Subject: Six-axis arm for our drop-test cells

We buy for a group of public product-testing laboratories and technical colleges. We plan a framework tender for a compact six-axis arm with a gripper, on its own mounting shelf. It takes a phone or tablet from a tray, turns any face, edge or corner down, and lets it fall. We expect to call off 1,500 a year. Each figure below will be checked at acceptance.

The wrist centre must reach 600 mm from the base axis. The tool flange carries 4 kg, hand included, and withstands 120 N downwards. The gripper holds items 145 to 300 mm long and up to 1 kg, and withstands 30 N sideways at the jaws. Every joint must reach 400 degrees a second, and the base must swing through 300 degrees. A taught position must repeat within 0.05 mm.

The moving links may be at most 220 mm wide, to pass between the guards. Arm, hand and shelf together may weigh 40 kg. The shelf bolts to a lifting column with four M10 bolts from below, 120 by 90 mm apart. Our other tools have holes for four M4 screws and a 5 mm dowel on a 31.5 mm circle, round a 12 mm spigot. They need eight low-voltage wires and three 4 mm air lines at the forearm.

The cells are indoors and ask for IP40. Each has 200 V from a control cabinet, for motors of 1,100 W in all, and air at 5.9 bar. If power or air fails, the arm must stay put and keep its grip. Our staff must be able to free a single joint without the controller. The arm must still know its position after nine months unplugged.

You build small precision machinery. We understand that you cut no gears and grind no bearing races, and that your plastic moulds open in two halves, without slides.

# The design

**What the drop cell asks of each joint**

The worst pose is the arm stretched out level. I estimate the links beyond J2 at 11.5 kg, centred 240 mm out; that and the hand's 1.5 kg are still to be weighed. Torques are in N m.

| Joint | Motor, ratio | Holding | Under the test load | Rated / peak |
|---|---|---|---|---|
| J1 | 400 W, 80:1 | 0 | 25 | 70 / 127 |
| J2 | 400 W, 80:1 | 49 | 95 | 70 / 127 |
| J3 | 150 W, 70:1 | 18 | 43 | 23 / 69 |
| J4 | 50 W, 66:1 | 4.3 | 9 | 7 / 21 |
| J5 | 50 W, 65:1 | 4.3 | 9 | 7 / 18 |
| J6 | 50 W, 50:1 | 1 | 3 | 5.4 / 16 |

- J2 holding: 39 N × 0.565 m + 27 for the links. Test load: 120 N × 0.565 m + 27.
- J5 holding: 9.8 N × 0.239 m + 2 for the hand. Test load: 30 N × 0.239 m + 2.
- J6: the item held 100 mm off centre.

**Reaching 600 mm without overloading J2**

1. J2 stands 100 mm in front of J1, and both links are 250 mm long: 100 + 250 + 250 = 600 mm. With J2 on the J1 axis and two 300 mm links, the 120 N would act at 665 mm instead of 565 mm, which is 80 N m instead of 68.

**Strong joints in 220 mm of width**

2. Every joint has a bought strain wave reducer of 50:1. At 665 mm, 0.05 mm is only 16 seconds of arc. A planetary gearbox with 3 minutes of backlash would lose 0.58 mm there.
3. At J1 to J5 a toothed belt folds the motor back beside its reducer. In line, J2's reducer and motor would end 27.5 + 35 + 100 = 162.5 mm from the middle plane, where 110 is allowed. With belts the castings end at 85 mm and the covers at 99.
4. The J1 and J2 belts are 9 mm wide. Peak pull is 127 / (50 × 0.7) / 0.0229 = 158 N, against 180 N allowed. Motor plates slide 1.5 mm either way to tension them.
5. J1 turns on a bought crossed roller bearing with a 96 mm bore, which leaves room for the column and the wiring. J2 to J6 use the crossed roller bearings in their reducers. A ball bearing supports the far side of J2, J3 and J5.

**Links that can be put together**

6. J3's input shaft stands 32 mm into the fork, but the elbow has only 2 mm free on each side. A one-piece fork could not be assembled. The elbow therefore slides on sideways, and a separate plate closes the far side. J2 works the same way.
7. Each side plate finds the axis by its bearing spigot. Its one dowel stands in a slot that points at the axis, so it fixes the angle without fighting the spigot.
8. The large links are A356 castings. The upper arm alone would need a 16 kg billet (118 × 144 × 358 mm), most of it turned to chips. Their closed rooms need sand cores, which rules out high-pressure die casting.

**A short wrist**

9. The J5 and J6 motors lie crosswise in the forearm. A J6 motor in line behind the flange would have to clear J5's 60 mm reducer, which puts the flange 30 + 70 + 19 + 5 = 124 mm from J5; now it is 65. The price is a pair of mitre gears. Their backlash of up to 0.12 mm at 8 mm radius becomes 0.3 mrad after the reducer, or 0.045 mm at the end of a 300 mm item.

**Wires through turning joints**

10. One harness runs inside, on the side away from the belts. An outside hose pack would need its own room between the guards. The harness loops round the J1 column, passes 42 and 33 mm bores at J2 and J3, and goes through a sleeve in J4's hollow shaft. Clamps on each link keep the twist away from the plugs.
11. Nine user wires and four 4 mm air tubes end at a plate on the forearm.

**Keeping hold when power or air fails**

12. Every motor has a spring brake. A socket under a hatch takes a hand-held release box, supplied with each arm, which has its own 24 V battery and a six-way switch to free one joint at a time. Once freed, J2 or J3 lets the arm fall, so the box has a hold-to-run button that brakes again when let go, and a label on it says that the arm must be propped or slung before the button is pressed.
13. The bought pneumatic toggle gripper has pilot check valves, and its valve is detented, so neither lost air nor lost power opens it. Slotted rails set the jaws for 129 to 334 mm.
14. A 2.6 Ah lithium cell backs six encoders that draw 0.3 mA: 2,600 / 0.3 = 8,700 hours, about a year.

**A shelf that doesn't nod**

15. The shelf is 40 mm 6061 plate. Stress is low, about 180 N m / 48,000 mm³ = 4 N/mm² of 240, but a 20 mm plate would bend eight times as far, and the arm's length magnifies that at the flange.

**Making 1,500 a year**

- Base, shoulder, upper arm, elbow, forearm, side plates: gravity die cast, then machined. They need draft and 1.5 mm of stock on machined faces. All but the side plates have sand cores.
- User plate: investment cast, then drilled and milled.
- Covers: ABS V0, injection moulded. Screw recesses open outwards along the pull, so no slides are needed.
- Shafts and J1 spacer: turned from 42CrMo4; bearing fits and seal tracks are ground.
- Turntable, J6 housing, caps: turned 6061. Wrist housing, hand adapter, rails, jaws, shelf: milled 6061.
- Tool flange: turned from 303 stainless steel.
- Motor plates and connector plates: flat laser-cut S235, without bends.
- Bought: motors, reducers, bearings, belts, pulleys, mitre gears, seals, gripper, air set, connectors, and the release box, to order.

**Assembly and service**

1. Fit the slewing bearing and J1 column to the base. Centre the column from the reducer's seat, bolt the ring, then ream and dowel it.
2. Fit J1's reducer and input shaft from below. Slide its motor in from the rear, fit the belt, close the base and bolt it to the shelf.
3. Bolt on the shoulder, offer up the upper arm sideways, then fit the shoulder plate, motor and belt.
4. Build J4's drive into the elbow, then fit the elbow and arm plate in the same way.
5. Bolt the forearm to J4 through 6.5 mm ways in the wrist fork, and plug them.
6. Build the wrist. Choose shims for the mitre gears and the J5 shaft, then fit the wrist's two motors and belts.
7. Clamp the harness on shoulder and upper arm too (in base, elbow and forearm it is clamped as they are built), close the covers, fit the hand and set the origins at the marks.

For service, the connector plate comes 90 mm out with its leads connected. The backup cell is changed with the encoders' 5 V supply on, so that they keep their count.

**Check against the tender**

| Target | Verdict |
|---|---|
| 1,500 a year | Processes chosen for it; hours for machining and shimming, and cost, must be worked out |
| Reach 600 mm | Met, 600 mm |
| 4 kg, 120 N at flange | Joints met by calculation for a load centred at the flange face, if J2's and J3's reducers are confirmed; the strength of castings and bearings isn't shown and must be worked out; J3 is closest in holding, 18 of 23 N m, and J2 under the 120 N, 95 of 127 N m for a short time |
| 1 kg, 30 N at jaws | Joints met by calculation if J5's reducer is confirmed; the pads' hold on the item to be tested |
| Items 145 to 300 mm | Met, 129 to 334 mm |
| Any face, edge or corner down | To be tested; with an end down the item would strike the lower jaw, which moves about 30 mm aside in 17 / 150 = 0.11 s while the item falls 60 mm, so the gripper must open faster; the 64 mm hand adapter doesn't fit into the 62 mm fork, so the controller stops J5 at 90 degrees while the hand is on, where the adapter clears the forearm by 65 - 46 = 19 mm |
| 400 degrees a second | Met, slowest joints 450 at 6,000 rpm |
| Base swing 300 degrees | 340 as drawn; to be checked with J1's larger stop |
| Repeat within 0.05 mm | To be tested; the mitre gears may use 0.045 mm at the end of a 300 mm item, so they need closer shims, or J6 must always arrive from one side |
| Links 220 mm wide | Met, 198 mm |
| 40 kg | Met, 35.5 kg estimated; to be weighed |
| Column and tool patterns | Met: four M10, 120 by 90 mm; four M4 and a 5 mm dowel on 31.5 mm, round a 12 mm bore |
| Eight wires, three air lines | Met, nine and four; the gripper uses three wires and two tubes while fitted |
| 200 V, 1,100 W, 5.9 bar | Met: 200 V motors, 2 × 400 + 150 + 3 × 50 = 1,100 W; regulator to 8.5 bar |
| IP40 | To be tested |
| Holds pose and grip; joint release | Provided, with a hand-held release box supplied with the arm; to be tested |
| Nine months unplugged | Met by calculation with a fresh cell, about twelve; it must be changed after 2,100 hours switched off |

Three changes due before release are not in the model yet: it still has bare bolt heads as J1's end stop, thin pads as J2's, and a slow gripper. The release box, a separate tool, isn't drawn either.

Weak spots, which I accept except where a change or a test is due before release:

- J5 asks 7 N m of a size 14 reducer, the top of that size. It is a high-torque unit made to order, and the supplier must confirm it. Ordinary reducers of sizes 25 and 20 may fall short of the 127 and 69 N m peaks, so those must be confirmed as well.
- At the end of its stroke the toggle presses hard: (1,870 N × 14 mm + 325 N × 10 mm) / 78 mm = 380 N at 5.9 bar. For delicate items the regulator must be turned down. A finger would be crushed too, and anyone could turn a plain knob back up to 5.9 bar, so the regulator's knob locks with a key. Before release a test must find the lowest pressure that still works the valves and holds 1 kg against 30 N, at which the knob is then locked, and measure whether the force left at the pads can still injure; if so, guards must keep hands out.
- J2 can't accelerate the links and 4 kg together at 3 g at full stretch: 68 + 81 = 149 N m. The controller therefore holds the load there to 2.5 g, weight included: 149 × 2.5 / 3 = 124 N m, of 127. That is too close for an estimated mass, so the limit must be set again once the links are weighed.
- J1's end stop is two bare bolt heads. Two 8 mm dowels keep the bearing ring in place after a blow. If a bolt broke, the arm would swing on. A stop that surely holds is missed: before release a larger one with a buffer must replace the bolts, and its place, stroke and fixings have to be worked out for 4 kg at full stretch and 450 degrees a second. That is at least (4 × 0.665² + 11.5 × 0.34²) × 7.85² / 2 = 95 J, too much for rubber in the 9.5 mm gap under the shoulder, and may cost some of the 40 degrees of spare swing. J2's 2.5 mm pads would take (4 × 0.565² + 11.5 × 0.24²) × 7.85² / 2 = 60 J at 24 kN or more, so J2 needs a longer buffer too; J3's pads need the same sum.
- Moving J5 also turns J6, so the controller turns J6's motor along with J5, degree for degree.
- Shimming the wrist takes skilled time.

design.py (build123d, millimetres) builds the pieces and their assembly, and ends with product, the parts list, where each made piece names the folder of its shop programs. Part 1 of 5:

FILE: design.py
"""Compact six-axis arm, 600 mm reach, with a toggle gripper, on its shelf.

Links are drawn as in the zero pose: -x forward, z up, belts on +y, harness on -y.
Base and shoulder have their origin in the foot's middle, the upper arm on J2, elbow and forearm on J3, the wrist on J5.
Drive parts lie along z, from the flexspline's seat toward the pulley.
"""
import math
from collections import defaultdict
from contextlib import contextmanager
from functools import cache
from types import SimpleNamespace as Sizes
from typing import NamedTuple

from build123d import *


# ---------------------------------------------------------------- patterns and outlines
def polar(radius, angle, centre=(0, 0)):
    return centre[0] + radius * math.cos(math.radians(angle)), centre[1] + radius * math.sin(math.radians(angle))


def bolt_circle(pcd, count, start=0, centre=(0, 0)):
    return [polar(pcd / 2, start + 360 * k / count, centre) for k in range(count)]


def swung(spots, angle, centre):
    """Spots or nodes, turned by angle and moved to centre."""
    return [(*polar(math.hypot(a, b), angle + math.degrees(math.atan2(b, a)), centre), *rest) for a, b, *rest in spots]


def mirrored(half, axis=0):
    """The half, then its mirror image in the first (0) or second (1) coordinate."""
    return [*half, *((a if axis else -a, -b if axis else b, *rest) for a, b, *rest in half[::-1])]


def rounded(corners, radius=0):
    """Nodes (centre, radius; negative where hollow) of a counter-clockwise polygon with filleted corners."""
    nodes = []
    for before, corner, after in zip([corners[-1], *corners], corners, [*corners[1:], corners[0]]):
        r, here = corner[2] if len(corner) > 2 else radius, Vector(corner[:2])
        back, on = (Vector(before[:2]) - here).normalized(), (Vector(after[:2]) - here).normalized()
        centre = here + (back + on) * (r / abs(on.cross(back).Z))
        if not nodes or math.dist(nodes[-1][:2], (centre.X, centre.Y)) > 1e-6:
            nodes.append((centre.X, centre.Y, math.copysign(r, on.cross(back).Z)))
    return nodes


def oblong(a0, a1, b0, b1, radius=0):
    return rounded([(a0, b0), (a1, b0), (a1, b1), (a0, b1)], radius)


def centred(width, height, radius=0):
    return oblong(-width / 2, width / 2, -height / 2, height / 2, radius)


class Holes(NamedTuple):
    """Round features in a face that looks along way. Kinds: drill, sink (countersunk), tap (blind), nut (tapped through),
    ream (blind), socket (reamed to its floor), recess (flat floor), plunge (a scallop), bore, seat (bored, with lead-in), spigot (milled round the outside),
    groove (for a snap ring), lead-in and flare (a chamfer or a radius of that depth, on a bore that is cut from its other end or before)."""
    name: str
    kind: str
    way: str
    level: float
    spots: list
    d: float
    depth: float
    at: Location = None


class Pocket(NamedTuple):
    """A milled face or window: all within the nodes goes, from level up by height."""
    name: str
    way: str
    level: float
    nodes: list
    height: float
    at: Location = None


# ---------------------------------------------------------------- axes
J2_AT = (-100, 320)
UPPER_ARM, FOREARM, FLANGE = 250, 250, 65
POSE = {"J1": -90, "J2": -45, "J3": 12, "J4": 0, "J5": -57, "J6": 0}
# The controller keeps these ranges, but stops J5 at 90 degrees either way while the hand is on; J1 to J3 also meet a stop a little past each end.
RANGE = {"J1": (-170, 170), "J2": (-160, 65), "J3": (-51, 225), "J4": (-200, 200), "J5": (-135, 135), "J6": (-360, 360)}
# rated and peak N m at 70 % efficiency, degrees a second
RATING = {"J1": (70, 127, 450), "J2": (70, 127, 450), "J3": (23, 69, 514), "J4": (7, 21, 553), "J5": (7, 18, 553), "J6": (5.4, 16, 720)}
REDUCTION = 50  # all six reducers
CENTRE, J3_AT, J5_AT = [(0, 0)], (0, UPPER_ARM), (-FOREARM, 0)

# ---------------------------------------------------------------- shop and standard sizes
DRAFT, MOULD_DRAFT = math.tan(math.radians(1.1)), math.tan(math.radians(2))
STOCK = 1.5  # on cast faces that are machined
CAST_FILLET = 1.6
LEAD_IN = 0.4  # chamfer of seats, spigots and shaft ends
SPIGOT_ROOM = 6
SLIP, TIGHT, SNUG = 0.03, 0.01, 0.005  # play of a sliding fit; interference of a bearing ring (k5, N6), and of a miniature one
DRIVE_FIT = 0.03  # interference of a pressed hub that carries torque (u6 in an H7 bore)
PILOT = 0.01  # play of a pilot that centres a bare reducer or a tool
DOWEL_PLAY = 0.02  # beside a pilot, a bought dowel's free end goes into a hole from a stock oversize reamer
END_FLOAT = 0.3  # beside a floating bearing
FLAT = 0.5  # depth of a set screw's flat
MARK = Sizes(wide=3.2, deep=0.8)  # two such grooves line up at each joint's zero
PITCH = {2.5: 0.45, 3: 0.5, 4: 0.7, 5: 0.8, 6: 1, 8: 1.25, 10: 1.5, 16: 2, 20: 2.5}
CLEAR = {2.5: 2.9, 3: 3.4, 4: 4.5, 5: 5.5, 6: 6.6, 8: 9, 10: 11}
CAP_HEAD = {2.5: (4.5, 2), 3: (5.5, 2.5), 4: (7, 3), 5: (8.5, 4), 6: (10, 5), 8: (13, 6), 10: (16, 8)}  # ISO 4762: across, key
PAN_HEAD = {3: (5.6, 2.4), 4: (8, 3.1)}  # ISO 7045
SUNK_HEAD = 2.24  # ISO 10642, times the thread
WASHER = {3: (3.2, 7, 0.5), 4: (4.3, 9, 0.8), 10: (10.5, 20, 2)}  # ISO 7089
BEARING = {"684": (4, 9, 4), "686": (6, 13, 5), "6800": (10, 19, 5), "6805": (25, 37, 7), "6807": (35, 47, 7), "6808": (40, 52, 7),
           "6810": (50, 65, 7), "6901": (12, 24, 6), "6902": (15, 28, 7)}
# These close a grease room, or run outside one. J4's fast shaft drags only one bearing lip: on the back of its front bearing, which is open to the reducer's grease.
SEALED = {"686": "686-2RS", "6805": "6805-RS", "6805ZZ": "6805-2Z", "6807": "6807-2RS", "6808": "6808-2RS", "6810": "6810-2RS"}
SMALL_DOWEL, DOWEL, LARGE_DOWEL, RING_DOWEL = (3, 8), (4, 10), (5, 10), (8, 24)  # ISO 2338
# Snap rings without lugs, by their seat: SW on a shaft, SB in a bore. The groove is wider than the ring, and runs under the bearing's chamfer
SNAP_RING = {12: Sizes(series="SW", groove=11.5, thick=1, wide=1.3), 15: Sizes(series="SW", groove=14.4, thick=1.2, wide=1.75), 24: Sizes(series="SB", groove=25, thick=1, wide=1.75),
             28: Sizes(series="SB", groove=29, thick=1.2, wide=1.75), 37: Sizes(series="SB", groove=38.2, thick=1.5, wide=2.3)}
RING_PLAY, GROOVE_PLAY = 0.02, 0.1
CUP_PLUG = Sizes(bore=14, over=0.1, high=4, wall=0.75)  # DIN 443, shuts a datum bore
D_SUB = {9: Sizes(flange=30.8, posts=mirrored([(12.5, 0)]), shell=16.4, rear=19.3), 15: Sizes(flange=39.1, posts=mirrored([(16.65, 0)]), shell=24.7, rear=27.5)}  # IEC 60807-3, DE-9 and DA-15
D_SHELL = Sizes(flange=12.5, shell=8, rear=10.7, room=0.7, thick=1, high=7)
JACK = Sizes(d=2.8, pitch=0.635, flats=4.75, high=D_SHELL.high - D_SHELL.thick, stud=5, screw=14)  # 4-40 UNC
HOOD = Sizes(thick=15, shoulder=17, end=43)

# ---------------------------------------------------------------- drives
MOTOR = {400: Sizes(side=60, length=100, pilot=50, pcd=70, screw=4, shaft=14, reach=24, grams=1600),
         150: Sizes(side=40, length=95, pilot=30, pcd=46, screw=3, shaft=8, reach=19, grams=750),
         50: Sizes(side=40, length=70, pilot=30, pcd=46, screw=3, shaft=6, reach=19, grams=450)}  # lengths with a thin spring brake of 14
HAT = {25: Sizes(od=110, pcd=102, start=15, ring=22, spline=85, spline_pcd=77, count=16, screw=4, flex=62, width=35, cord=1.5, rings=(88, 65), bore=14, hub=(30, 12), grub=5),
       20: Sizes(od=90, pcd=84, start=0, ring=19, spline=70, spline_pcd=62, count=16, screw=3, flex=50, width=28.5, cord=1.5, rings=(73, 53), bore=12, hub=(28, 8), grub=4),
       17: Sizes(od=80, pcd=74, start=15, ring=11, spline=60, spline_pcd=54, count=8, screw=3, flex=43, width=19.5, cord=1, rings=(64, 46), bore=25, hub=(34, 2), grub=3)}
CUP = Sizes(boss=40, boss_high=4, pcd=30, spline_from=21, head_room=4.2)  # J1's set, else as HAT[25]
UNIT = Sizes(width=19, hub=36, pcd=47, output=bolt_circle(24, 8, 22.5), od={"J5": 60, "J6": 55}, proud=2.6, pilot=2.2, dowels=bolt_circle(24, 2, 135), cam=(10, 16), cord=1)  # size 14
OUTPUT_SLOT = Sizes(play=0.06, slide=0.5)
# The bearing in the cheek is fixed both ways, in its seat and on the shaft, and takes the wave generator's thrust: 162 N at J1's and J2's peak torque.
INPUT = {25: Sizes(bearing="6902", bearing_at=37.5, seal=(14, 24, 5), seal_at=47, neck=(33, 5.5), end=67, motor_at=42.5, belt_at=48.75),
         20: Sizes(bearing="6901", bearing_at=30.6, seal=(10, 19, 4), seal_at=38.5, neck=(25, 3.5), end=55.25, motor_at=36, belt_at=40)}
WAVE_WASHER = (15, 18.6, 2)
TAIL_SEAT = BEARING["6800"][2] + WAVE_WASHER[2]
BRASS_PAD = (3, 2)  # passes the core of an M4 thread
BELT_PITCH, BELT_BACK, PITCH_LINE, BELT_FLOAT = 3, 1.2, 0.38, 0.25
GROOVE = Sizes(deep=1.14, root=0.85, flank=1.52, offset=0.61, tip=0.25)  # the 3MGT form: radii of root, flanks and tips; the flanks' centres lie offset from the middle
# A hub's length counts from the teeth's free edge, or back from the flange. The set screws stand in it, beside the belt's track.
# A dish goes over the neck of the seal, and brings the belt near the bearing. Under the wrist's covers there is no room for a hub: those two are pressed on, over a flat.
PULLEY = {"48": Sizes(teeth=48, bore=14, face=10.5, flange=1.5, hub=(38, -7.5), dish=(35, 5.5), grub=(5, 10, 10), grub_at=-5.2, grams=52),
          "30": Sizes(teeth=30, bore=14, face=10.5, flange=1.5, hub=(25, 8), dish=None, grub=(5, 6, 5), grub_at=14.2, grams=21),
          "35": Sizes(teeth=35, bore=10, face=9.5, flange=1, hub=(37, -5), dish=(27, 3.5), grub=(4, 10, 10), grub_at=-3, grams=28),
          "25": Sizes(teeth=25, bore=8, face=9.5, flange=0.8, hub=(20, 6), dish=None, grub=(4, 6, 6), grub_at=12.3, grams=14),
          "39": Sizes(teeth=39, bore=25, face=7, flange=1, hub=(33, 5.5), dish=None, grub=(3, 4, 4), grub_at=9.5, grams=17),
          "30 narrow": Sizes(teeth=30, bore=6, face=7, flange=1, hub=(16, 5.5), dish=None, grub=(3, 5, 4), grub_at=9.5, grams=15),
          "20": Sizes(teeth=20, bore=6, face=7, flange=1, hub=(15, 5.5), dish=None, grub=(3, 5, 4), grub_at=9.5, grams=7),
          "26": Sizes(teeth=26, bore=5, face=7, flange=1, hub=None, dish=None, grams=9),
          "20 plain": Sizes(teeth=20, bore=5, face=7, flange=1, hub=None, dish=None, grams=5)}
BELT = {"J1": Sizes(small="30", large="48", span=89.6, width=9), "J2": Sizes(small="30", large="48", span=115.2, width=9),
        "J3": Sizes(small="25", large="35", span=160.4, width=9), "J4": Sizes(small="30 narrow", large="39", span=45.5, width=6),
        "J5": Sizes(small="20", large="26", span=96, width=6), "J6": Sizes(small="20", large="20 plain", span=139.5, width=6)}
# The GT3 belts work at up to 20 N a millimetre of width: 180 N on J1 to J3, which pull 158, 158 and 118 N at peak torque.
WRIST_BELT_AT, J4_BELT_AT = 4.75, 7.25  # above a 50 W motor's face
LARGE_PLATE = Sizes(thick=4, slots=[(-11, 37.5), (-11, -37.5), (-38, 0)], nodes=mirrored([(-39, -5, 6), (-25, -27, 7), (-13, -37.5, 6), (-8, -37.5, 6), (6, -44, -8), (25, -25, 7), (36, -5, 5)], 1))
SMALL_PLATE = Sizes(thick=3, slots=[(0, 27), (0, -27)], nodes=mirrored([(1.5, -27, 5.5), (15.5, -17, 5.5), (15.5, 17, 5.5), (1.5, 27, 5.5)]))
SLIDE = 1.5
MITRE = Sizes(module=0.8, teeth=20, face=3.5, back=16, hub=12, grub_at=12.5)
WRIST_SHAFT, WRIST_NOSE, COLLAR, TAIL_SHOULDER = 6, 5, 8, 8 + END_FLOAT
J5_SHIM = (4, 5.5, 0.25)  # hands the J5 shaft's inward thrust to the 684's inner ring; its thickness is chosen at assembly for an end play of 0.05 at most
MITRE_SHIM = (WRIST_SHAFT, COLLAR, 0.5)  # between each mitre gear and its bearing's inner ring; its thickness is chosen at assembly for a backlash of 0.05 to 0.12
GEAR_BEARING = MITRE.back + MITRE_SHIM[2]
CLAMP = Sizes(window=oblong(-11, 11, 3, 20, 3), foot=2.5, screw=(0, 18))
TIE_CLAMP = Sizes(window=[(0, 0, 8)], thick=2.5, screw=(27, 0))  # either side of J4
WRAP_SQUEEZE = 0.9  # a lead's way through the free tape, times its diameter
PILLAR, PILLAR_STUD = 8, 4
LINER = Sizes(wall=1, flare=3, bead=0.3, nose=2)  # a split trumpet in each hollow spigot
HARNESS_WAY = {"J2": Sizes(d=42, end=52, mouth=73), "J3": Sizes(d=33, end=59.5, mouth=74)}  # the spigots' bores, from the middle plane
STOP_PAD = Sizes(shoulder=(12, 20, 2.5), apart=90, elbow=(16, 8, 5))
BOARD = {"gyro": Sizes(size=(30, 22), holes=[(-11, 6), (11, 6)]), "control": Sizes(size=(44, 24), holes=[(-18, 0), (18, 0)]),
         "battery": Sizes(size=(66, 30), holes=[(-27, -10), (27, -10)])}
BOARD_THICK = 1.6
CELL_HOLDER = Sizes(at=(0, 5.5), pins=52, pegs=[(-23.2, 6), (23.2, -6)], peg=2.6)  # for an AA cell, IEC R6


def ring_bolts(size, centre=(0, 0)):
    return bolt_circle(HAT[size].pcd, 12, HAT[size].start, centre)


def spline_bolts(size, centre=(0, 0)):
    return bolt_circle(HAT[size].spline_pcd, HAT[size].count, 180 / HAT[size].count, centre)


def d_sub_window(pins, centre=(0, 0)):
    return swung(centred(D_SUB[pins].rear + D_SHELL.room, D_SHELL.rear + D_SHELL.room, 2), 0, centre)


def origin_mark(way, surface, ends, stock=0.5):
    return Pocket("origin mark", way, surface + MARK.deep * (1 if way[0] == "-" else -1), [(*end, MARK.wide / 2) for end in ends], MARK.deep + stock)


def press_seat(kind):
    return BEARING[kind][1] - TIGHT, BEARING[kind][2]


def floating_spigot(kind, level, centre, shoulder):
    """A support bearing's inner ring slides on it, and stays clear of the shoulder."""
    bore, _, width = BEARING[kind]
    return [Holes("bearing shoulder", "spigot", "+Y", level, [centre], shoulder, 9), Holes("bearing spigot", "spigot", "+Y", level, [centre], bore - SLIP, width + END_FLOAT)]


def ring_groove_span(seat, face, side):
    """Both walls of a snap ring's groove, rising; the ring lies on that side of a bearing's face."""
    far = face + side * (SNAP_RING[seat].thick + RING_PLAY)
    return sorted((far, far - side * (SNAP_RING[seat].thick + GROOVE_PLAY)))


def bore_groove(seat, way, centre, face, side):
    low, high = ring_groove_span(seat, face, side)
    return Holes("snap ring groove", "groove", way, low if way[0] == "-" else high, [centre], SNAP_RING[seat].groove, high - low)


def tail_seat(level):
    """The seat of an input shaft's inner bearing and its wave washer. The bore in its floor is cut with the reducer's seat, and gives the support bearing's set-up its axis."""
    return [Holes("tail bearing seat", "seat", "+Y", level, CENTRE, BEARING["6800"][1], TAIL_SEAT), Holes("datum bore", "bore", "+Y", level - TAIL_SEAT, CENTRE, CUP_PLUG.bore, 5.5)]


def clocking_slot(level, dowel, hub):
    """A side plate finds the joint's axis by its spigot before it is bolted; its one dowel stands in a slot that points at that axis."""
    angle = math.degrees(math.atan2(hub[1] - dowel[1], hub[0] - dowel[0]))
    return Pocket("dowel slot", "+Y", level - 6, swung(mirrored([(1, 0, DOWEL[0] / 2 + 0.02)]), angle, dowel), 6)


def output_slots(way, level, height, spots):
    """A wrist output is centred by its pilot; the unit's dowels stand in slots that point at the axis"""
    slot = mirrored([(OUTPUT_SLOT.slide, 0, (SMALL_DOWEL[0] + OUTPUT_SLOT.play) / 2)])
    return [Pocket("output dowel slot", way, level, swung(slot, math.degrees(math.atan2(b, a)), (a, b)), height) for a, b in spots]


def harness_bore(centre, way):
    """Through a side plate's spigot, with a radius where the harness turns into the cover's room."""
    return [Holes("harness bore", "bore", "-Y", -way.mouth, [centre], way.d, way.mouth - way.end + STOCK + 0.5), Holes("harness exit", "flare", "-Y", -way.mouth, [centre], way.d, LINER.flare),
            Holes("harness bore", "lead-in", "+Y", -way.end, [centre], way.d, LEAD_IN)]


def seal_top(size):
    return INPUT[size].seal_at + INPUT[size].seal[2]


def input_bores(size, centre, seat, first):
    """A drive cheek's pilot, bearing seat, seal seat and bolts; the flexspline's seat lies at y = seat.
    The shaft's passage is bored from the side that is cut first, and is a datum for the other side."""
    hat, shaft = HAT[size], INPUT[size]
    _, outside, wide = BEARING[shaft.bearing]
    face, shoulder, floor, top = (seat + z for z in (hat.width, shaft.bearing_at + wide, shaft.motor_at, seal_top(size)))
    return [Holes("circular spline pilot", "seat", "-Y", face - 1.5, [centre], hat.spline, 1.5),
            Holes("input bearing seat", "seat", "-Y", face, [centre], outside, shoulder - face),
            bore_groove(outside, "-Y", centre, seat + shaft.bearing_at, -1),
            Holes("seal seat", "seat", "+Y", top, [centre], *shaft.seal[1:]),
            Holes("shaft passage", "bore", first, top if first == "+Y" else shoulder, [centre], shaft.seal[1] - 2, top - shoulder + 0.5),
            Holes("neck of the seal", "spigot", "+Y", top, [centre], *shaft.neck),
            Holes("spline bolt seats", "recess", "+Y", floor + 1, spline_bolts(size, centre), CAP_HEAD[hat.screw][0] + 1, 1),
            Holes("spline bolts", "drill", "+Y", floor, spline_bolts(size, centre), CLEAR[hat.screw], floor - face)]


# ---------------------------------------------------------------- base
FOOT, FOOT_HIGH, FOOT_SEAT = 180, 17, 15
BASE_R, BASE_TOP = 80, 170
BOX_BACK, BOX_HALF = 157, 65
PAD_Y, PAD_Z = 77, 154
EYEBOLT, EYEBOLT_SEAT, EYEBOLT_BOSS = [(99, 17)], 166, 13  # set back, so that a DIN 580 M8 eye, 36 across, turns 2 clear of the slewing ring
CORNER_LAND, PRY_SLOT = 62, (30, 2)
FOOT_BOLTS = [(x, y) for x in (-75, 75) for y in (-75, 75)]
FOOT_DOWELS = [(-75, -55), (-75, 55)]
J1_SEAT, J1_BELT_ANGLE, DECK, TOWER, TOWER_SEAL = 74, -11, (51, 62), (40, 92), (50, 68, 8)
J1_MOTOR = polar(BELT["J1"].span, J1_BELT_ANGLE)
POSTS, POST_TOP, POST_SEAT = [(125, -50), (125, 13), (80, -50)], J1_SEAT - INPUT[25].motor_at - LARGE_PLATE.thick, 12.5
J1_PLATE = oblong(56, 132, -56, 20, 4)
BOTTOM_COVER = Sizes(nodes=[(0, 0, 85), (*J1_MOTOR, 42)], thick=1.2, level=4, screws=[(0, 80), (0, -80), (-80, 0), (98, 18)])
# The posts are faced from below, in one set-up with the circular spline's seat: a disc cutter goes down the axis and over into the motor box
POST_CUTTER = Sizes(d=100, width=4, neck=20, way_in=[(0, 0), (62, 0)], path=[(82, -9), (116, -9)])
NECK_WAY = Pocket("way for the neck of the disc cutter", "-Z", POST_SEAT, [(*spot, POST_CUTTER.neck / 2 + 1) for spot in POST_CUTTER.path], POST_SEAT - BOTTOM_COVER.level)
POST_FACES = Pocket("motor plate seat", "+Z", POST_TOP, [(*spot, POST_CUTTER.d / 2) for spot in POST_CUTTER.path], POST_CUTTER.width)
SLEW = Sizes(bore=96, split=122, pilot=130, centring=0.2, high=17, bolts=bolt_circle(143, 8, 22.5), stop=polar(71.5, 45), dowels=bolt_circle(143, 2, 135), head_room=5.5)
TURNTABLE = Sizes(d=125, low=187.5, top=196.5, pilot=8, socket=5.5, boss=20, bolts=bolt_circle(34, 6), dowels=bolt_circle(34, 3, 30), shoulder_dowel=[(-40, 0)],
                  ring_screws=[polar(54.5, angle) for angle in (70, 110, 250, 290)], head_room=4.5)
SHOULDER_BOLTS = [polar(54.5, a + b) for a in (0, 180) for b in (-30, -10, 10, 30)]
SPACER_TOP = TURNTABLE.low - TURNTABLE.pilot + TURNTABLE.socket
FLANGE_BOLTS = bolt_circle(HAT[25].spline_pcd, 4)
PANEL = Sizes(nodes=rounded(mirrored([(64, 4), (64, 118), (53, 151)]), 4), thick=4, screws=mirrored([(58, 11), (43, 146)]), air=[(49, z) for z in (98, 79, 60, 41)],
              d_sub=(26, 122), vent=(38, 22))
GLAND_PLATE = Sizes(centre=(-14, 56), d=96, thick=3, glands=[(-33, 56), (5, 56)], screws=bolt_circle(86, 4, 60, (-14, 56)), earth=[(-14 + 12 * k, 31) for k in range(-2, 3)])
CONTROLLER_CABLE = 13
CONNECTOR = Sizes(half=17.5, thick=19, hood=10, nose=15, top=22, tab=2, screws=mirrored([(11, 26.5)]), ways=[(x, z) for z in (15, 8) for x in (12, 6, 0, -6, -12)])
LUG, LOCK_WASHER = Sizes(thick=0.8, reach=11, lead=2.2), (4.3, 8, 0.5)
BASE_EARTH = Sizes(face=128, at=(-54.5, 100))
LOOP_CLAMP = Sizes(at=(38, 44), screw=(-9, 2.5), window=oblong(-7.5, 7.5, 27, 53, 3))  # holds the standing end of the J1 loop
RELEASE_AT = (-20, 122)
HATCH = Sizes(nodes=swung(centred(56, 26, 3), 0, RELEASE_AT), thick=1.2, screws=swung(mirrored([(24, 0)]), 0, RELEASE_AT), window=swung(centred(41, 16.5, 2), 0, RELEASE_AT))  # covers the brake release socket
SOCKET_PLATE = Sizes(nodes=rounded([(-51, 67), (23, 67), (23, 100), (14, 109), (14, 137.5), (-44, 137.5), (-51, 130)], 3), thick=3, pillars=[(-36, 133.2), (-4, 133.2), (-14, 98.5)], board=(-18, 120))
UNION = Sizes(thread=12, pitch=1, stud=14.5, nut=(16, 4))  # bulkhead union for 4 mm tube
DECK_VENTS = bolt_circle(104, 8)
DECK_HOLES = [Holes("vents of the belt room", "drill", "+Z", DECK[1], DECK_VENTS, CLEAR[6], 12), Holes("loop clamp", "nut", "+Z", DECK[1], swung([LOOP_CLAMP.screw], 0, LOOP_CLAMP.at), 3, 8)]
BASE_SIDE_HOLES = [Holes("connector plate screws", "tap", "+X", BOX_BACK, PANEL.screws, 4, 9), Holes("earth stud", "tap", "+X", BASE_EARTH.face, [BASE_EARTH.at], 4, 7),
                   *(cut for s, way in ((1, "+Y"), (-1, "-Y")) for cut in (
    Holes("side pad threads", "tap", way, s * PAD_Y, [(-37.5, PAD_Z), (37.5, PAD_Z)], 8, 16), Holes("side pad dowel", "socket", way, s * PAD_Y, [(0, PAD_Z)], 6, 5)))]
RING_DOWEL_HOLES = [Holes("slewing ring dowels", "socket", "+Z", BASE_TOP, SLEW.dowels, RING_DOWEL[0], RING_DOWEL[1] / 2 + 3)]  # reamed through the ring once it is centred
BASE_CUTS = [
    Pocket("foot", "-Z", 0, oblong(-125, 125, -125, 125, 30), 4),
    Pocket("bottom cover recess", "-Z", BOTTOM_COVER.level, [(a, b, r + 0.5) for a, b, r in BOTTOM_COVER.nodes], BOTTOM_COVER.level),
    *(Pocket("pry slot", "-Z", PRY_SLOT[1], swung(centred(PRY_SLOT[0], 28, 5.2), 0, (0, y)), PRY_SLOT[1]) for y in (-FOOT / 2, FOOT / 2)),
    Holes("circular spline seat", "seat", "-Z", DECK[0], CENTRE, HAT[25].spline, J1_SEAT - CUP.spline_from - DECK[0]),
    Holes("flexspline room and datum", "bore", "-Z", J1_SEAT - CUP.spline_from, CENTRE, 64, 32),
    Holes("circular spline bolts", "nut", "-Z", J1_SEAT - CUP.spline_from, spline_bolts(25), 4, 13),
    Holes("bottom cover screws", "tap", "-Z", BOTTOM_COVER.level, BOTTOM_COVER.screws[:3], 3, 6.5),
    Holes("bottom cover screw in the motor box", "nut", "-Z", BOTTOM_COVER.level, BOTTOM_COVER.screws[3:], 3, 6.5),
    *(Pocket(name, "-Z", level, swung(mirrored([(SLIDE, 0, radius)]), J1_BELT_ANGLE, spot), level - start)
      for name, radius, start, level in (("motor bolt seat", 5.2, 0, POST_SEAT), ("motor bolt slot", 2.6, POST_SEAT, POST_TOP + 0.5)) for spot in POSTS),
    Holes("foot bolts", "drill", "-Z", 0, FOOT_BOLTS, CLEAR[10], 19),
    Pocket("locating slot", "-Z", 19, swung([(0, -1, 3.01), (0, 1, 3.01)], 0, FOOT_DOWELS[0]), 19),
    Holes("locating hole", "ream", "-Z", 0, FOOT_DOWELS[1:], 6, 20),
    Pocket("top face", "+Z", BASE_TOP, [(0, 0, 110)], 4),
    Holes("slewing bearing pilot", "seat", "+Z", BASE_TOP, CENTRE, SLEW.pilot + SLEW.centring, 3),
    Holes("tower seal seat", "seat", "+Z", TOWER[1], CENTRE, *TOWER_SEAL[1:]),
    Holes("slewing bearing bolts", "tap", "+Z", BASE_TOP, SLEW.bolts, 5, 10),
    Holes("foot bolt seats", "recess", "+Z", 135, FOOT_BOLTS, 21, 135 - FOOT_SEAT),
    Holes("eyebolt seat", "recess", "+Z", EYEBOLT_SEAT + 3, EYEBOLT, 22, 3),
    Holes("eyebolt thread", "tap", "+Z", EYEBOLT_SEAT, EYEBOLT, 8, 15),
    *(Pocket("side pad", "+Z", PAD_Z - 11, swung(oblong(-56, 56, PAD_Y, PAD_Y + 17, 8.2), angle, (0, 0)), 30) for angle in (0, 180)),
    *(Pocket("half of the connector face", way, level, oblong(BOX_BACK, BOX_BACK + 19, -78, 78, 9.2), 80) for way, level in (("+Z", 76), ("-Z", 77)))]

# ---------------------------------------------------------------- shoulder
RIM, RIM_WALL = 85, 4
COVER_HIGH, COVER_WALL = 14, 2.5
COVER_SEAT, SMALL_SEAT = 3, 2
SHOULDER_HALF, SHOULDER_GAP = 67, 61
SHOULDER_ROOF, SHOULDER_FLOOR = 302, 204.5
SHOULDER_PLAN = [(-59, -SHOULDER_HALF, 4), (57, -SHOULDER_HALF, 8), (79, -30, 8)]
BARREL_ROOM, MARK_FLAT = 61.5, -66
LOBE_ANGLE = -38.7
J2_SEAT = SHOULDER_GAP + 1.5 - HAT[25].width
LOBE = [(0, 0, 58), (54, -78.5, -36), (96, 9, 60), (BELT["J2"].span, 0, 50), (96, -9, 60), (54, 78.5, -36)]
LOBE_SCREWS = mirrored([(0, 50), (120, 43.5)], 1)
J2_MOTOR = polar(BELT["J2"].span, LOBE_ANGLE, J2_AT)
J2_PLATE_BOLTS = swung(LARGE_PLATE.slots, LOBE_ANGLE, J2_MOTOR)
SHOULDER_PLATE = Sizes(floor=72, screws=mirrored([(80, 18), (100, 37), (146, 23)], 1), dowels=[(153, 0)], window=(113, 0, 30), clamp=(48, 0), earth=(40, -22))
SEAM_SLOPE = 35
SEAM = Pos(5, 0, SHOULDER_ROOF) * Rot(0, SEAM_SLOPE, 0)
TOP_COVER_SCREWS = [(19, -59), (19, 59), (80, 0)]
HEAT_SHEET = Sizes(thick=3, squeeze=0.8, half=16, span=(12, 62))  # on a side of the motor that lies along its slide
HEAT_LAND = HEAT_SHEET.squeeze - HEAT_SHEET.thick - MOTOR[400].side / 2
BLANK = Sizes(thick=0.5, half=37, within=oblong(-70, -37, 255, SHOULDER_ROOF))  # shuts the four front driver ways
J1_STOP, SHOULDER_THREADS = (-55, -55), [(48, 213), (48, 253)]
SWINGS = [[(*J2_AT, BARREL_ROOM), (*polar(120, angle, J2_AT), room)] for angle, room in ((-114, BARREL_ROOM), (90 - RANGE["J2"][1], 53))]
SHOULDER_GYRO, SHOULDER_CONTROL = (44, 34), (56, 0)
SHOULDER_PILLARS = swung(BOARD["gyro"].holes, 0, SHOULDER_GYRO) + swung(BOARD["control"].holes, 90, SHOULDER_CONTROL)


def on_lobe(spots):
    return swung(spots, LOBE_ANGLE, J2_AT)


SHOULDER_CUTS = [
    Pocket("underside", "-Z", TURNTABLE.top, oblong(-100, 110, -110, 110, 30), 5),
    Holes("turntable pilot", "seat", "-Z", TURNTABLE.top, CENTRE, TURNTABLE.boss, 3.5),
    Holes("turntable dowel", "ream", "-Z", TURNTABLE.top, TURNTABLE.shoulder_dowel, DOWEL[0], 5.5),
    Pocket("harness slot", "-Z", SHOULDER_FLOOR + 2, oblong(26, 45, -26, 20, 9), 10),
    Holes("turntable bolts", "drill", "-Z", TURNTABLE.top, SHOULDER_BOLTS, CLEAR[5], 9),
    Holes("stop bolt", "tap", "-Z", TURNTABLE.top, [J1_STOP], 8, 12),
    Pocket("flat for the origin mark", "-X", MARK_FLAT, oblong(-10, 10, 180, 230, 6), 4),
    origin_mark("-X", MARK_FLAT, [(0, 195), (0, 202)]),
    origin_mark("-X", J2_AT[0] - LOBE[0][2], [(y, J2_AT[1]) for y in (60, 66)], 1),
    Holes("bolt seats and driver ways", "recess", "+Z", SHOULDER_ROOF, SHOULDER_BOLTS, 10.5, SHOULDER_ROOF - SHOULDER_FLOOR),
    Holes("board pillar seats", "recess", "+Z", SHOULDER_FLOOR + 1, SHOULDER_PILLARS, 7.5, 1),
    Holes("board pillars", "nut", "-Z", TURNTABLE.top, SHOULDER_PILLARS, 3, 9),
    Pocket("plate face", "-Y", -SHOULDER_HALF, oblong(-125, 115, 160, 340, 30), STOCK),
    Holes("plate screws", "tap", "-Y", -SHOULDER_HALF, on_lobe(SHOULDER_PLATE.screws), 4, 9),
    Holes("plate dowel", "ream", "-Y", -SHOULDER_HALF, on_lobe(SHOULDER_PLATE.dowels), DOWEL[0], 5.5),
    Holes("accessory threads", "tap", "-Y", -SHOULDER_HALF, SHOULDER_THREADS, 4, 7),
    Pocket("cover face", "+Y", RIM, oblong(-195, 75, 160, 415, 30), STOCK),
    *input_bores(25, J2_AT, J2_SEAT, "-Y"),
    Pocket("motor plate seat", "+Y", J2_SEAT + INPUT[25].motor_at, swung([(a, b, r + SLIDE) for a, b, r in LARGE_PLATE.nodes], LOBE_ANGLE, J2_MOTOR), 3),
    Pocket("heat sheet land", "+Y", HEAT_SHEET.span[0] - 1, swung(oblong(-27, 27, HEAT_LAND, HEAT_LAND + 18.6, 9.1), LOBE_ANGLE, J2_MOTOR), 60),
    Holes("motor plate bolts", "tap", "+Y", J2_SEAT + INPUT[25].motor_at, J2_PLATE_BOLTS, 4, 14.5),
    Holes("cover screws", "tap", "+Y", RIM, on_lobe(LOBE_SCREWS), 4, 9),
    Pocket("top cover face", "+Z", 0, oblong(-8, 110, -85, SHOULDER_HALF, 8), 5, SEAM),
    Holes("top cover screws", "tap", "+Z", 0, TOP_COVER_SCREWS, 4, 9, SEAM)]
SHOULDER_PLATE_CUTS = [
    Pocket("joint face", "+Y", -SHOULDER_HALF, [(0, 0, -59.5), (40, -62, 9), (175, -62, 9), (175, 62, 9), (40, 62, 9)], STOCK),
    Pocket("spigot end", "+Y", -HARNESS_WAY["J2"].end, [(0, 0, 40)], STOCK),
    *floating_spigot("6810", -HARNESS_WAY["J2"].end, (0, 0), 54),
    clocking_slot(-SHOULDER_HALF, *SHOULDER_PLATE.dowels, (0, 0)),
    Holes("screws", "drill", "+Y", -SHOULDER_HALF, SHOULDER_PLATE.screws, CLEAR[4], 6),
    Pocket("cover face", "-Y", -RIM, oblong(-95, 200, -95, 95, 30), STOCK),
    *harness_bore((0, 0), HARNESS_WAY["J2"]),
    Holes("screw seats", "recess", "-Y", -SHOULDER_PLATE.floor - 1, SHOULDER_PLATE.screws, 8, 1),
    Holes("harness clamp", "tap", "-Y", -SHOULDER_PLATE.floor - 1, swung([CLAMP.screw], 0, SHOULDER_PLATE.clamp), 3, 6.5),
    Holes("earth stud", "tap", "-Y", -SHOULDER_PLATE.floor - 1, [SHOULDER_PLATE.earth], 4, 7.5),
    Holes("cover screws", "tap", "-Y", -RIM, LOBE_SCREWS, 4, 9)]

# ---------------------------------------------------------------- upper arm
ARM_HALF, FORK_HALF, FORK_FLOOR, ARM_WALL = 59, 68.5, 130, 4.5
J3_SEAT = FORK_HALF + 1 - HAT[20].width
WAIST = [(445.5, 190, -400), (*J3_AT, 49), (-445.5, 190, -400)]
ARM_SIDE, CHEEK = [(0, 0, 57.5), *WAIST], [(-13.5, 98, 37), (13.5, 98, 37), *WAIST]
CHEEK_SCREWS = mirrored([(42, 130), (42, UPPER_ARM)])
FORK = rounded(mirrored([(60, FORK_FLOOR, 25), (FORK_HALF, 182, 60), (FORK_HALF, 330, 5)]))
ARM_SCOOPS, ARM_SCOOP_R = [((-54, 62), 54, 1), ((53, 85), 131, -1)], 68
ARM_BLEND = Sizes(radius=7, ends=(85, 100))
J3_BELT_ANGLE = -88  # the motor stands midway between the scoops
J3_MOTOR = polar(BELT["J3"].span, J3_BELT_ANGLE, J3_AT)
ARM_STOPS = mirrored([(39.5, 63)])
ARM_PLATE = Sizes(floor=74, seat=64, screws=[(0, 71), *mirrored([(33, 88), (20, 124)])], dowels=[(33, 104)], window=oblong(-21, 21, 80, 116, 9), clamp=(0, 152), earth=(24, 142))
J3_STOPS, J3_RANGE_STOPS = [(-52, 24), (-53, -21)], [(-41, 40), (-43, -37)]
J3_LUG = Sizes(radii=(49.3, 67.3), pad_at=58, top=-60, overrun=0.3, flank=CAP_HEAD[8][0] / 2 + STOP_PAD.elbow[2])  # its pads meet the elbow's stop bolts squarely, just past each end of the range
J3_STRIKES = [(math.degrees(math.atan2(z, x)) - end + side * J3_LUG.overrun, side) for (x, z), end, side in zip(J3_STOPS[::-1], RANGE["J3"], (1, -1))]
FRONT_THREAD = 106
ARM_CUTS = [
    Pocket("plate face", "-Y", -ARM_HALF, oblong(-95, 95, -95, 180, 30), STOCK),
    Holes("support bearing seat", "seat", "-Y", -ARM_HALF, CENTRE, *press_seat("6810")),
    Holes("plate screws", "tap", "-Y", -ARM_HALF, ARM_PLATE.screws, 4, 8.5),
    Holes("plate dowel", "ream", "-Y", -ARM_HALF, ARM_PLATE.dowels, DOWEL[0], 5.5),
    Pocket("cover face", "+Y", RIM, oblong(-85, 85, 25, 335, 30), STOCK),
    Holes("reducer seat", "seat", "+Y", ARM_HALF, CENTRE, HAT[25].od, ARM_HALF - J2_SEAT),
    *tail_seat(J2_SEAT),
    Holes("room for the drill's collet", "plunge", "+Y", ARM_HALF, ring_bolts(25), 12, 6),
    Holes("reducer bolts", "tap", "+Y", J2_SEAT, ring_bolts(25), 4, 9.5),
    *input_bores(20, J3_AT, J3_SEAT, "+Y"),
    Pocket("motor plate seat", "+Y", J3_SEAT + INPUT[20].motor_at, swung([(a, b, r + SLIDE) for a, b, r in SMALL_PLATE.nodes], J3_BELT_ANGLE, J3_MOTOR), 3),
    Holes("motor plate bolts", "nut", "+Y", J3_SEAT + INPUT[20].motor_at, swung(SMALL_PLATE.slots, J3_BELT_ANGLE, J3_MOTOR), 4, 9.5),
    Holes("cover screws", "tap", "+Y", RIM, CHEEK_SCREWS, 4, 9),
    *(cut for s, way in ((1, "+Y"), (-1, "-Y")) for cut in (
        Holes("range stop seats", "recess", way, s * ARM_HALF, ARM_STOPS, 10, 3), Holes("range stop threads", "tap", way, s * (ARM_HALF - 3), ARM_STOPS, 6, 8))),
    Holes("front accessory thread", "tap", "-X", -51.5, [(75, FRONT_THREAD)], 4, 7),
    origin_mark("-X", -58, [(54, 0), (60, 0)]),
    origin_mark("-X", -49, [(67, UPPER_ARM), (72, UPPER_ARM)]),
    Holes("rear accessory threads", "tap", "+X", 49, [(75, 140), (75, 222)], 4, 7)]
ARM_PLATE_CUTS = [
    Pocket("joint face", "+Y", -ARM_HALF, oblong(-85, 85, 25, 180, 30), STOCK),
    Pocket("spigot end", "+Y", -HARNESS_WAY["J3"].end, [(*J3_AT, 35)], STOCK),
    *floating_spigot("6808", -HARNESS_WAY["J3"].end, J3_AT, 43),
    clocking_slot(-ARM_HALF, *ARM_PLATE.dowels, J3_AT),
    Holes("screws", "drill", "+Y", -ARM_HALF, ARM_PLATE.screws, CLEAR[4], 6),
    Pocket("cover face", "-Y", -RIM, oblong(-85, 85, 25, 335, 30), STOCK),
    *harness_bore(J3_AT, HARNESS_WAY["J3"]),
    Holes("screw seats", "recess", "-Y", -ARM_PLATE.floor, ARM_PLATE.screws, 8, ARM_PLATE.floor - ARM_PLATE.seat),
    Holes("harness clamp", "tap", "-Y", -ARM_PLATE.floor, swung([CLAMP.screw], 90, ARM_PLATE.clamp), 3, 6.5),
    Holes("earth stud", "tap", "-Y", -ARM_PLATE.floor, [ARM_PLATE.earth], 4, 7.5),
    Holes("cover screws", "tap", "-Y", -RIM, CHEEK_SCREWS, 4, 9),
    Holes("front accessory thread", "tap", "-X", -51.5, [(-77, FRONT_THREAD)], 4, 7)]

# ---------------------------------------------------------------- elbow
ELBOW_FRONT, ELBOW_BACK, HEAD_BACK = -62, 54, 86
ELBOW_TOP, ELBOW_LOW, ELBOW_HALF, ELBOW_BEVEL = 60, -73, 58, 2.5
BARREL_HALF, BARREL_R = 66.5, 49
J4_SEAT, BULKHEAD = -46, (28, 38)
J4_BEARING = Sizes(span=(28, 35), boss=(46, 24))  # the rear one is fixed between two snap rings, in a boss of the bulkhead; the front one floats
ELBOW_SIDE = [(43, -50, 4), (55, -40, 8), (ELBOW_HALF, -21, 30), (ELBOW_HALF, 22, 30), (54, 46, 9), (41, 49, 6)]
HEAD_SECTION = rounded(mirrored([(42, -75, 6), *ELBOW_SIDE, (22, ELBOW_TOP, 8)]))
ELBOW_ROOM = rounded(mirrored([(28, -68), (37, -58), (37, -45), (50, -35), (53, -20), (53, 28), (41, 35), (36, 45), (20, 55)]), 3)
HEAD_SCREWS = mirrored([(36, -68), (47, 40)])
BELLY = Sizes(nodes=oblong(-27, 46, -36, 36, 7), thick=2.5, screws=mirrored([(-20, 29), (20, 29)], 1))
LAMP_AT, ELBOW_GYRO, CONTROL_AT, ELBOW_EARTH = (38, 19), (0, 34), (38, 0), (-31, 24)
BULKHEAD_WINDOW, ELBOW_LANE = oblong(-48, -25, -15, 15, 8), (-36, 0)
J4_MOTOR = (0, -BELT["J4"].span)
ELBOW_THREADS, ROOF_BOSS = mirrored([(0, 12.5), (25, 12.5)], 1), ELBOW_TOP - 10
STEADY = Sizes(thick=4, play=0.1, screws=[(36, -7), (36, 7)], dowels=[(47, -9), (47, 9)])  # centres the cable sleeve's free end
ELBOW_CUTS = [
    Pocket("drive side", "+Y", BARREL_HALF, [(0, 0, 80)], STOCK),
    Holes("reducer seat", "seat", "+Y", BARREL_HALF, CENTRE, HAT[20].od, BARREL_HALF - J3_SEAT),
    *tail_seat(J3_SEAT),
    Holes("room for the drill's collet", "plunge", "+Y", BARREL_HALF, ring_bolts(20), 12, 6),
    Holes("reducer bolts", "tap", "+Y", J3_SEAT, ring_bolts(20), 3, 7),
    Pocket("harness side", "-Y", -BARREL_HALF, [(0, 0, 80)], STOCK),
    Holes("support bearing seat", "seat", "-Y", -BARREL_HALF, CENTRE, *press_seat("6808")),
    Holes("stop bolt seats", "recess", "-Y", -ELBOW_HALF - 1, J3_STOPS, 15, 1),
    Holes("stop bolts", "tap", "-Y", -ELBOW_HALF, J3_STOPS, 8, 12),
    Holes("range stop threads", "tap", "-Y", -ELBOW_HALF - 1, J3_RANGE_STOPS, 8, 10),
    Pocket("front face", "-X", ELBOW_FRONT, oblong(-90, 90, -85, 85, 30), 4),
    Holes("J4 reducer seat", "seat", "-X", ELBOW_FRONT, CENTRE, HAT[17].od, J4_SEAT - ELBOW_FRONT),
    Holes("front bearing bore", "seat", "-X", J4_SEAT, CENTRE, BEARING["6805"][1], 12),
    Holes("rear bearing bore, in line", "bore", "-X", J4_BEARING.boss[1], CENTRE, BEARING["6805"][1], BULKHEAD[1] + STOCK - J4_BEARING.boss[1]),
    Holes("J4 reducer bolts", "tap", "-X", J4_SEAT, ring_bolts(17), 3, 6),
    origin_mark("-X", ELBOW_FRONT, [(53, 0), (ELBOW_HALF, 0)]),
    Pocket("rear face", "+X", ELBOW_BACK, oblong(-90, 90, -110, 95, 30), 4),
    Pocket("bulkhead face", "+X", BULKHEAD[1], rounded(mirrored([(25, -67.5), (35, -56), (35, -36), (25, -24), (25, 46)]), 5), 1),
    Holes("rear bearing bore", "lead-in", "+X", BULKHEAD[1], CENTRE, BEARING["6805"][1], LEAD_IN),
    *(bore_groove(BEARING["6805"][1], "+X", (0, 0), face, side) for face, side in zip(J4_BEARING.span, (-1, 1))),
    Holes("motor plate bolts", "nut", "+X", BULKHEAD[1], swung(SMALL_PLATE.slots, 90, J4_MOTOR), 4, 12.5),
    Holes("gyro pillars", "nut", "+X", BULKHEAD[1], swung(BOARD["gyro"].holes, 0, ELBOW_GYRO), 3, 10),
    Holes("control board pillars and sleeve steady", "tap", "+X", ELBOW_BACK, swung(BOARD["control"].holes, 90, CONTROL_AT) + STEADY.screws, 3, 7),
    Holes("sleeve steady dowels", "ream", "+X", ELBOW_BACK, STEADY.dowels, SMALL_DOWEL[0], 4.5),
    Holes("earth stud", "nut", "+X", BULKHEAD[1] + 1, [ELBOW_EARTH], 4, 11),
    Holes("tie clamp pillar", "nut", "+X", BULKHEAD[1] + 1, swung([TIE_CLAMP.screw], -90, ELBOW_LANE), 3, 11),
    Holes("head cover screws", "tap", "+X", ELBOW_BACK, HEAD_SCREWS, 4, 9),
    Pocket("bottom cover face", "-Z", ELBOW_LOW, oblong(-70, 90, -75, 75, 30), 4),
    Holes("bottom cover screws", "tap", "-Z", ELBOW_LOW, BELLY.screws, 3, 7),
    Pocket("accessory pad", "+Z", ELBOW_TOP + 1, oblong(-16, 42, -30, 30, 9), 3),
    Holes("accessory threads", "tap", "+Z", ELBOW_TOP + 1, ELBOW_THREADS, 4, 7),
    origin_mark("+Z", 46.5, [(ELBOW_FRONT - 1, 0), (ELBOW_FRONT + 4, 0)], 3),
    Holes("lamp seat", "recess", "+Z", ELBOW_TOP + 1, [LAMP_AT], 15, 2),
    Holes("lamp thread", "nut", "+Z", ELBOW_TOP - 1, [LAMP_AT], 8, 9.3)]
J4_SHAFT = Sizes(bore=19, body=27, back=J4_SEAT - 52.5, front=16.5, spacer=4)
SLEEVE = Sizes(d=18, wall=1, front=-73, back=ELBOW_BACK + STEADY.thick + 0.5)
V_RING = Sizes(d=24, wide=4.5, track=20)  # VA-18: keeps the J4 grease out of the hollow shaft; its lip runs on the wave generator's ground face, which is flat from the track's bore to 31

# ---------------------------------------------------------------- forearm
FORE_BACK, THROAT = -64, -182
FORE_RIM, FORE_GAP = 43, 31
FORE_DECK, FORE_TOP, FORE_WALL = 38, 46, 3.5
FORE_INSIDE, MOTOR_LEDGE, FORE_FLOOR, CAP_SEAT, FORE_EARTH = -74, 33, 35, {"J5": 34, "J6": 37}, (-133, 31)
FORE_EDGE = [(-97, FORE_DECK, 30), (-140, FORE_TOP, 30), (-176, FORE_TOP, 10), (-216, 31, 90), (-FOREARM - 31, 31, 31)]
TROUGH = Sizes(half=37, ramp=[(-148, FORE_TOP + STOCK), (-105, FORE_DECK + STOCK)])  # leads down to the user plate, between two ribs
FORK_STEP, FORK_BLEND = -219, 3  # behind the milled cheeks, the fork's edges are cast round
FORE_SCREWS = [(-70, 0), (-277, 0), *mirrored([(-174, 41.5), (-238, 27)], 1)]
FORE_COVER = Sizes(thin=4.5, thick=12.5, wall=1.8, panel=(-165, -71, 32), bevel=2, bevel_end=-175)
CAP_BOLTS = bolt_circle(UNIT.pcd, 4, 45)
WRIST_MOTORS = {joint: (BELT[joint].span - FOREARM, 0) for joint in ("J5", "J6")}
USER = Sizes(front=-98, half=38, high=21, wall=2.5, screws=mirrored([(-70, 30)], 1), air=mirrored([(30, 6.5), (21, 12)]), tilt=8, front_wall=7)
SOCKET_SEAT = Pos(USER.front + 1.1, 0, 12) * Rot(0, USER.tilt, 0)  # looks a little upward, so that a plug's hood clears the forearm
AIR_ELBOW = Sizes(d=8.4, high=7.5, reach=16, stud=3)
FORE_THREADS = [(-165, 46.5), (-246, 31.5)]
DRIVER_WAY = Sizes(d=6.5, plug=6)  # each J4 bolt passes on its key; the plugs lie flush with the throat, which the flange sweeps
THROAT_BOSS = Sizes(d=14, face=THROAT - 4)
THROAT_HOLES = [Holes("ways for the J4 bolts", "drill", "-X", THROAT - 3, spline_bolts(17), DRIVER_WAY.d, 14), Holes("bolt in the throat", "nut", "-X", THROAT_BOSS.face, CENTRE, 8, 9)]
CLIP = Sizes(x=-151, seat=45.7, foot=2.5, screw=(0, 18), way=56, tubes=9)

FORE_CUTS = [
    *(cut for s, way, joint, other in ((1, "+Y", "J5", "J6"), (-1, "-Y", "J6", "J5")) for cut in (
        Pocket("cover face", way, s * FORE_RIM, oblong(-315, -30, -80, 80, 30), STOCK),
        Pocket("motor plate seat", way, s * MOTOR_LEDGE, swung([(a, b, r + 1.2) for a, b, r in SMALL_PLATE.nodes], 0, WRIST_MOTORS[joint]), 3),
        Holes("motor plate bolts", "tap", way, s * MOTOR_LEDGE, swung(SMALL_PLATE.slots, 0, WRIST_MOTORS[joint]), 4, 7.5),
        Pocket("way for the other motor's leads", way, s * 26, swung(oblong(-13, 18, 15, 31, 4.2), 0, WRIST_MOTORS[other]), FORE_FLOOR - 26),
        Pocket("bearing cap seat", way, s * CAP_SEAT[joint], swung(oblong(-22, 24, -22, 22, 10), 0, J5_AT), 3),
        Holes("bearing cap bore", "seat", way, s * CAP_SEAT[joint], [J5_AT], UNIT.hub + 0.1, CAP_SEAT[joint] - FORE_GAP + 2),  # the caps find the wrist's axis before they are bolted
        Holes("bearing cap bolts", "drill" if joint == "J5" else "nut", way, s * CAP_SEAT[joint], swung(CAP_BOLTS, 0, J5_AT), CLEAR[3] if joint == "J5" else 3, CAP_SEAT[joint] - FORE_GAP + 2),
        Pocket("seat of the J4 bolts", way, -s * 0.5, oblong(-88, FORE_INSIDE, -33.5, 33.5, 5.5), FORE_RIM + 0.5),
        Holes("cover screws", "tap", way, s * FORE_RIM, FORE_SCREWS, 3, 7))),
    Holes("earth stud", "nut", "+Y", FORE_FLOOR, [FORE_EARTH], 4, 8),
    Pocket("rear face", "+X", FORE_BACK, oblong(-80, 80, -80, 80, 30), 4),
    Holes("circular spline pilot", "seat", "+X", FORE_BACK, CENTRE, HAT[17].spline, 1.5),
    Holes("V-ring room", "recess", "+X", FORE_BACK - 1.5, CENTRE, V_RING.d + 2, V_RING.wide - 1.5),
    Holes("harness bore", "recess", "+X", FORE_BACK - V_RING.wide, CENTRE, SLEEVE.d - 2 * SLEEVE.wall, 6),
    Holes("sleeve seat", "seat", "+X", FORE_BACK - V_RING.wide, CENTRE, SLEEVE.d + SLIP, FORE_BACK - V_RING.wide - SLEEVE.front),
    Holes("J4 bolts", "drill", "+X", FORE_BACK - 1.5, spline_bolts(17), CLEAR[3], 9),
    Holes("tie clamp screw", "nut", "+X", FORE_BACK - 1.5, [TIE_CLAMP.screw], 3, 9),
    Pocket("fork cheeks", "+Z", -36, oblong(-300, -210, -FORE_GAP, FORE_GAP, 8.5), 72),
    Pocket("user plate face", "+Z", FORE_DECK, oblong(USER.front - 2.5, -54, -USER.half - 0.6, USER.half + 0.6, 5.2), FORE_TOP + 1 - FORE_DECK),
    Pocket("user window", "+Z", 31, oblong(-90, -76, -32, 32, 6), 7),
    Holes("user plate screws", "tap", "+Z", FORE_DECK, USER.screws, 3, 7),
    Pocket("hose clip seat", "+Z", CLIP.seat, oblong(CLIP.x - 5.5, CLIP.x + 5.5, -15.5, 24, 3.2), 2),
    Holes("hose clip screw", "nut", "+Z", CLIP.seat, [(CLIP.x, CLIP.screw[1])], 3, 5),
    origin_mark("+Z", FORE_EDGE[-1][1], [(-FOREARM, -34), (-FOREARM, -30)]),
    *(Holes("accessory threads", "tap", "+Z", z, mirrored([(x, 39)], 1), 4, 5) for x, z in FORE_THREADS)]
USER_CUTS = [
    Holes("air fittings", "nut", "-X", USER.front, USER.air, 5, USER.front_wall),
    Pocket("socket seat", "-X", 0, oblong(-16.2, 16.2, -9, 12, 1.6), 3, SOCKET_SEAT),
    Pocket("socket window", "-X", USER.front_wall, d_sub_window(9), USER.front_wall, SOCKET_SEAT),
    Holes("jack posts", "nut", "-X", 0, D_SUB[9].posts, 3, USER.front_wall, SOCKET_SEAT)]

# ---------------------------------------------------------------- wrist
WRIST = Sizes(band_r=31, band=11, ring_r=30, far=-30.5, near=FORE_GAP - UNIT.width, neck=32, neck_half=21, floor=9.2, nose=18, bevel=3, screws=[(0, 16), (-5.5, -16), (5.5, -16)])
WRIST_BAND = mirrored([(-25.1, WRIST.neck_half + 5.6, -5.5), (0.5 - WRIST.neck, WRIST.neck_half - 0.4, 0.5)], 1) + [(0, 0, WRIST.band_r)]
WRIST_D, FLANGE_THICK, J6_SEAT = 60, 5, 5 - FLANGE
CAP = Sizes(d=53, flats=42, thick=2, belt_way=25)
TOOL_BOLTS, TOOL_DOWEL, TOOL_BORE = bolt_circle(31.5, 4), [polar(15.75, 45)], 12  # bolt circle of ISO 9409-1-31.5
J5_BOLTS = [spot for spot in UNIT.output if spot[0] > -10]  # none under the pinion
J5_DOWELS = [(x, -z) for x, z in UNIT.dowels]
WRIST_CUTS = [
    Holes("support bearing seat", "seat", "-Y", WRIST.far, CENTRE, *press_seat("6807")),
    Holes("inner ring relief", "recess", "-Y", WRIST.far + 7, CENTRE, 42, 1),
    Holes("gear room", "recess", "-Y", WRIST.far + 8, CENTRE, 33, WRIST.floor - WRIST.far - 8),
    Holes("output pilot", "seat", "+Y", WRIST.near + UNIT.pilot, CENTRE, UNIT.hub, UNIT.pilot),
    *output_slots("+Y", WRIST.floor - 0.5, WRIST.near - WRIST.floor + 0.5, J5_DOWELS),
    Holes("output bolts", "drill", "+Y", WRIST.near, J5_BOLTS, CLEAR[2.5], 3),
    Holes("pinion bore", "seat", "-X", -WRIST.neck, CENTRE, WRIST.nose, 19),
    Holes("J6 housing bolts", "tap", "-X", -WRIST.neck, WRIST.screws, 4, 8.5),
    origin_mark("+Z", WRIST.band_r, [(0, -WRIST.band - 1), (0, -4)]),
    Holes("accessory threads", "tap", "+Z", WRIST.neck_half + 0.2, mirrored([(-27.5, 6)], 1), 4, 8)]
J6_HOUSING_CUTS = [
    Holes("neck bolt seats", "recess", "-Z", UNIT.width, [(z, y) for y, z in WRIST.screws], 8, 4.2),
    Holes("neck bolts", "drill", "-Z", UNIT.width + 4.2, [(z, y) for y, z in WRIST.screws], CLEAR[4], 5),
    Holes("reducer bolts", "nut", "-Z", UNIT.width, bolt_circle(UNIT.pcd, 6, 30), 3, 9)]
FLANGE_CUTS = [
    Holes("output bolt seats", "recess", "-Z", -FLANGE_THICK, UNIT.output, 5, 2.7),
    Holes("output bolts", "drill", "-Z", 2.7 - FLANGE_THICK, UNIT.output, CLEAR[2.5], 2.3),
    *output_slots("-Z", 0.5, FLANGE_THICK + 0.5, UNIT.dowels),
    Holes("tool threads", "nut", "-Z", -FLANGE_THICK, TOOL_BOLTS, 4, FLANGE_THICK),
    Holes("tool dowel", "ream", "-Z", -FLANGE_THICK, TOOL_DOWEL, 5, FLANGE_THICK + 1)]

# ---------------------------------------------------------------- hand: from the flange's face, which looks along -z
ADAPTER = Sizes(side=64, thick=14, seat=8, spigot=4)
GRIPPER = Sizes(side=54, low=-56, bolts=[(x, y) for x in (-20, 20) for y in (-20, 20)], pivot=(30, -96), ear=14.5, pin=(-10, 14), link=20.3, open=28,
                nose=-121, bore=40, ports=(-29, -46))
RAIL = Sizes(start=-8, end=149, top=-27, thick=12, width=20, bolts=[(0, 0), (16, 0)], slot=(26.5, 138), head_room=5.5)
JAW = Sizes(start=2, end=58, thick=12, leg=10, long=55, bolts=[(35, 0), (44, 0)], pad=(18, 32, 5))  # the pads shut to 146 as set, and to 129 to 334 along the slots
SENSOR = Sizes(nodes=oblong(-22.5, 22.5, -8.5, 8.5, 1.5), thick=11, at=(0, -76), tilt=12, screws=[(-19.5, 0), (19.5, 0)])
ADAPTER_CUTS = [
    Holes("flange bolt seats", "recess", "-Z", -ADAPTER.thick, TOOL_BOLTS, 8, ADAPTER.thick - ADAPTER.seat),
    Holes("flange bolts", "drill", "-Z", -ADAPTER.seat, TOOL_BOLTS, CLEAR[4], ADAPTER.seat),
    Holes("gripper threads", "nut", "-Z", -ADAPTER.thick, GRIPPER.bolts, 5, ADAPTER.thick),
    Holes("centring spigot", "spigot", "+Z", ADAPTER.spigot, CENTRE, TOOL_BORE - PILOT, ADAPTER.spigot),
    Holes("dowel", "ream", "+Z", 0, TOOL_DOWEL, LARGE_DOWEL[0] + DOWEL_PLAY, 6)]
RAIL_CUTS = [
    Holes("finger bolt seats", "recess", "-Z", RAIL.top - RAIL.thick, RAIL.bolts, 9.5, RAIL.head_room),
    Holes("finger bolts", "drill", "-Z", RAIL.top - RAIL.thick + RAIL.head_room, RAIL.bolts, CLEAR[5], RAIL.thick - RAIL.head_room),
    Pocket("head slot", "+Z", RAIL.top - RAIL.head_room, [(x, 0, 4.75) for x in RAIL.slot], RAIL.head_room),
    Pocket("bolt slot", "+Z", RAIL.top - RAIL.thick - 0.5, [(x, 0, 2.75) for x in RAIL.slot], RAIL.thick - RAIL.head_room + 0.5)]
JAW_CUTS = [Holes("rail bolts", "nut", "+Z", 0, JAW.bolts, 5, JAW.thick)]

# ---------------------------------------------------------------- shelf and air set: in the product's frame
SHELF = Sizes(thick=40, nodes=oblong(-FOOT / 2, FOOT / 2, -FOOT / 2, 250, 10), bolts=[(120, 20), (170, 20)], column=mirrored([(60, 130), (60, 220)]))
BRACKET = Sizes(nodes=oblong(72, 185, 2, 116, 4), thick=8, off=20)
REGULATOR_AT, INLET = (94, 82), (-38, -29, 22)
VALVE_AT, AIR_SCREWS = (140, 92), [(-12, 0), (12, 0)]
SHELF_CUTS = [
    Holes("foot bolts", "tap", "+Z", SHELF.thick, FOOT_BOLTS, 10, 22),
    Holes("foot dowels", "ream", "+Z", SHELF.thick, swung(FOOT_DOWELS, -POSE["J1"], (0, 0)), 6, 8),
    Holes("air bracket bolts", "tap", "+X", FOOT / 2, SHELF.bolts, 6, 14),
    Holes("bolts of the lifting column", "tap", "-Z", 0, SHELF.column, 10, 20)]
SPACER_CUTS = [Holes("flexspline bolts", "tap", "-Z", J1_SEAT, bolt_circle(CUP.pcd, 8), 6, 10), Holes("turntable bolts", "tap", "+Z", SPACER_TOP, TURNTABLE.bolts, 6, 13),
               Holes("turntable dowels", "ream", "+Z", SPACER_TOP, TURNTABLE.dowels, LARGE_DOWEL[0], 5.5)]
HARNESS_SLOT = [(35.5, -11, 9), (35.5, 11, 9)]
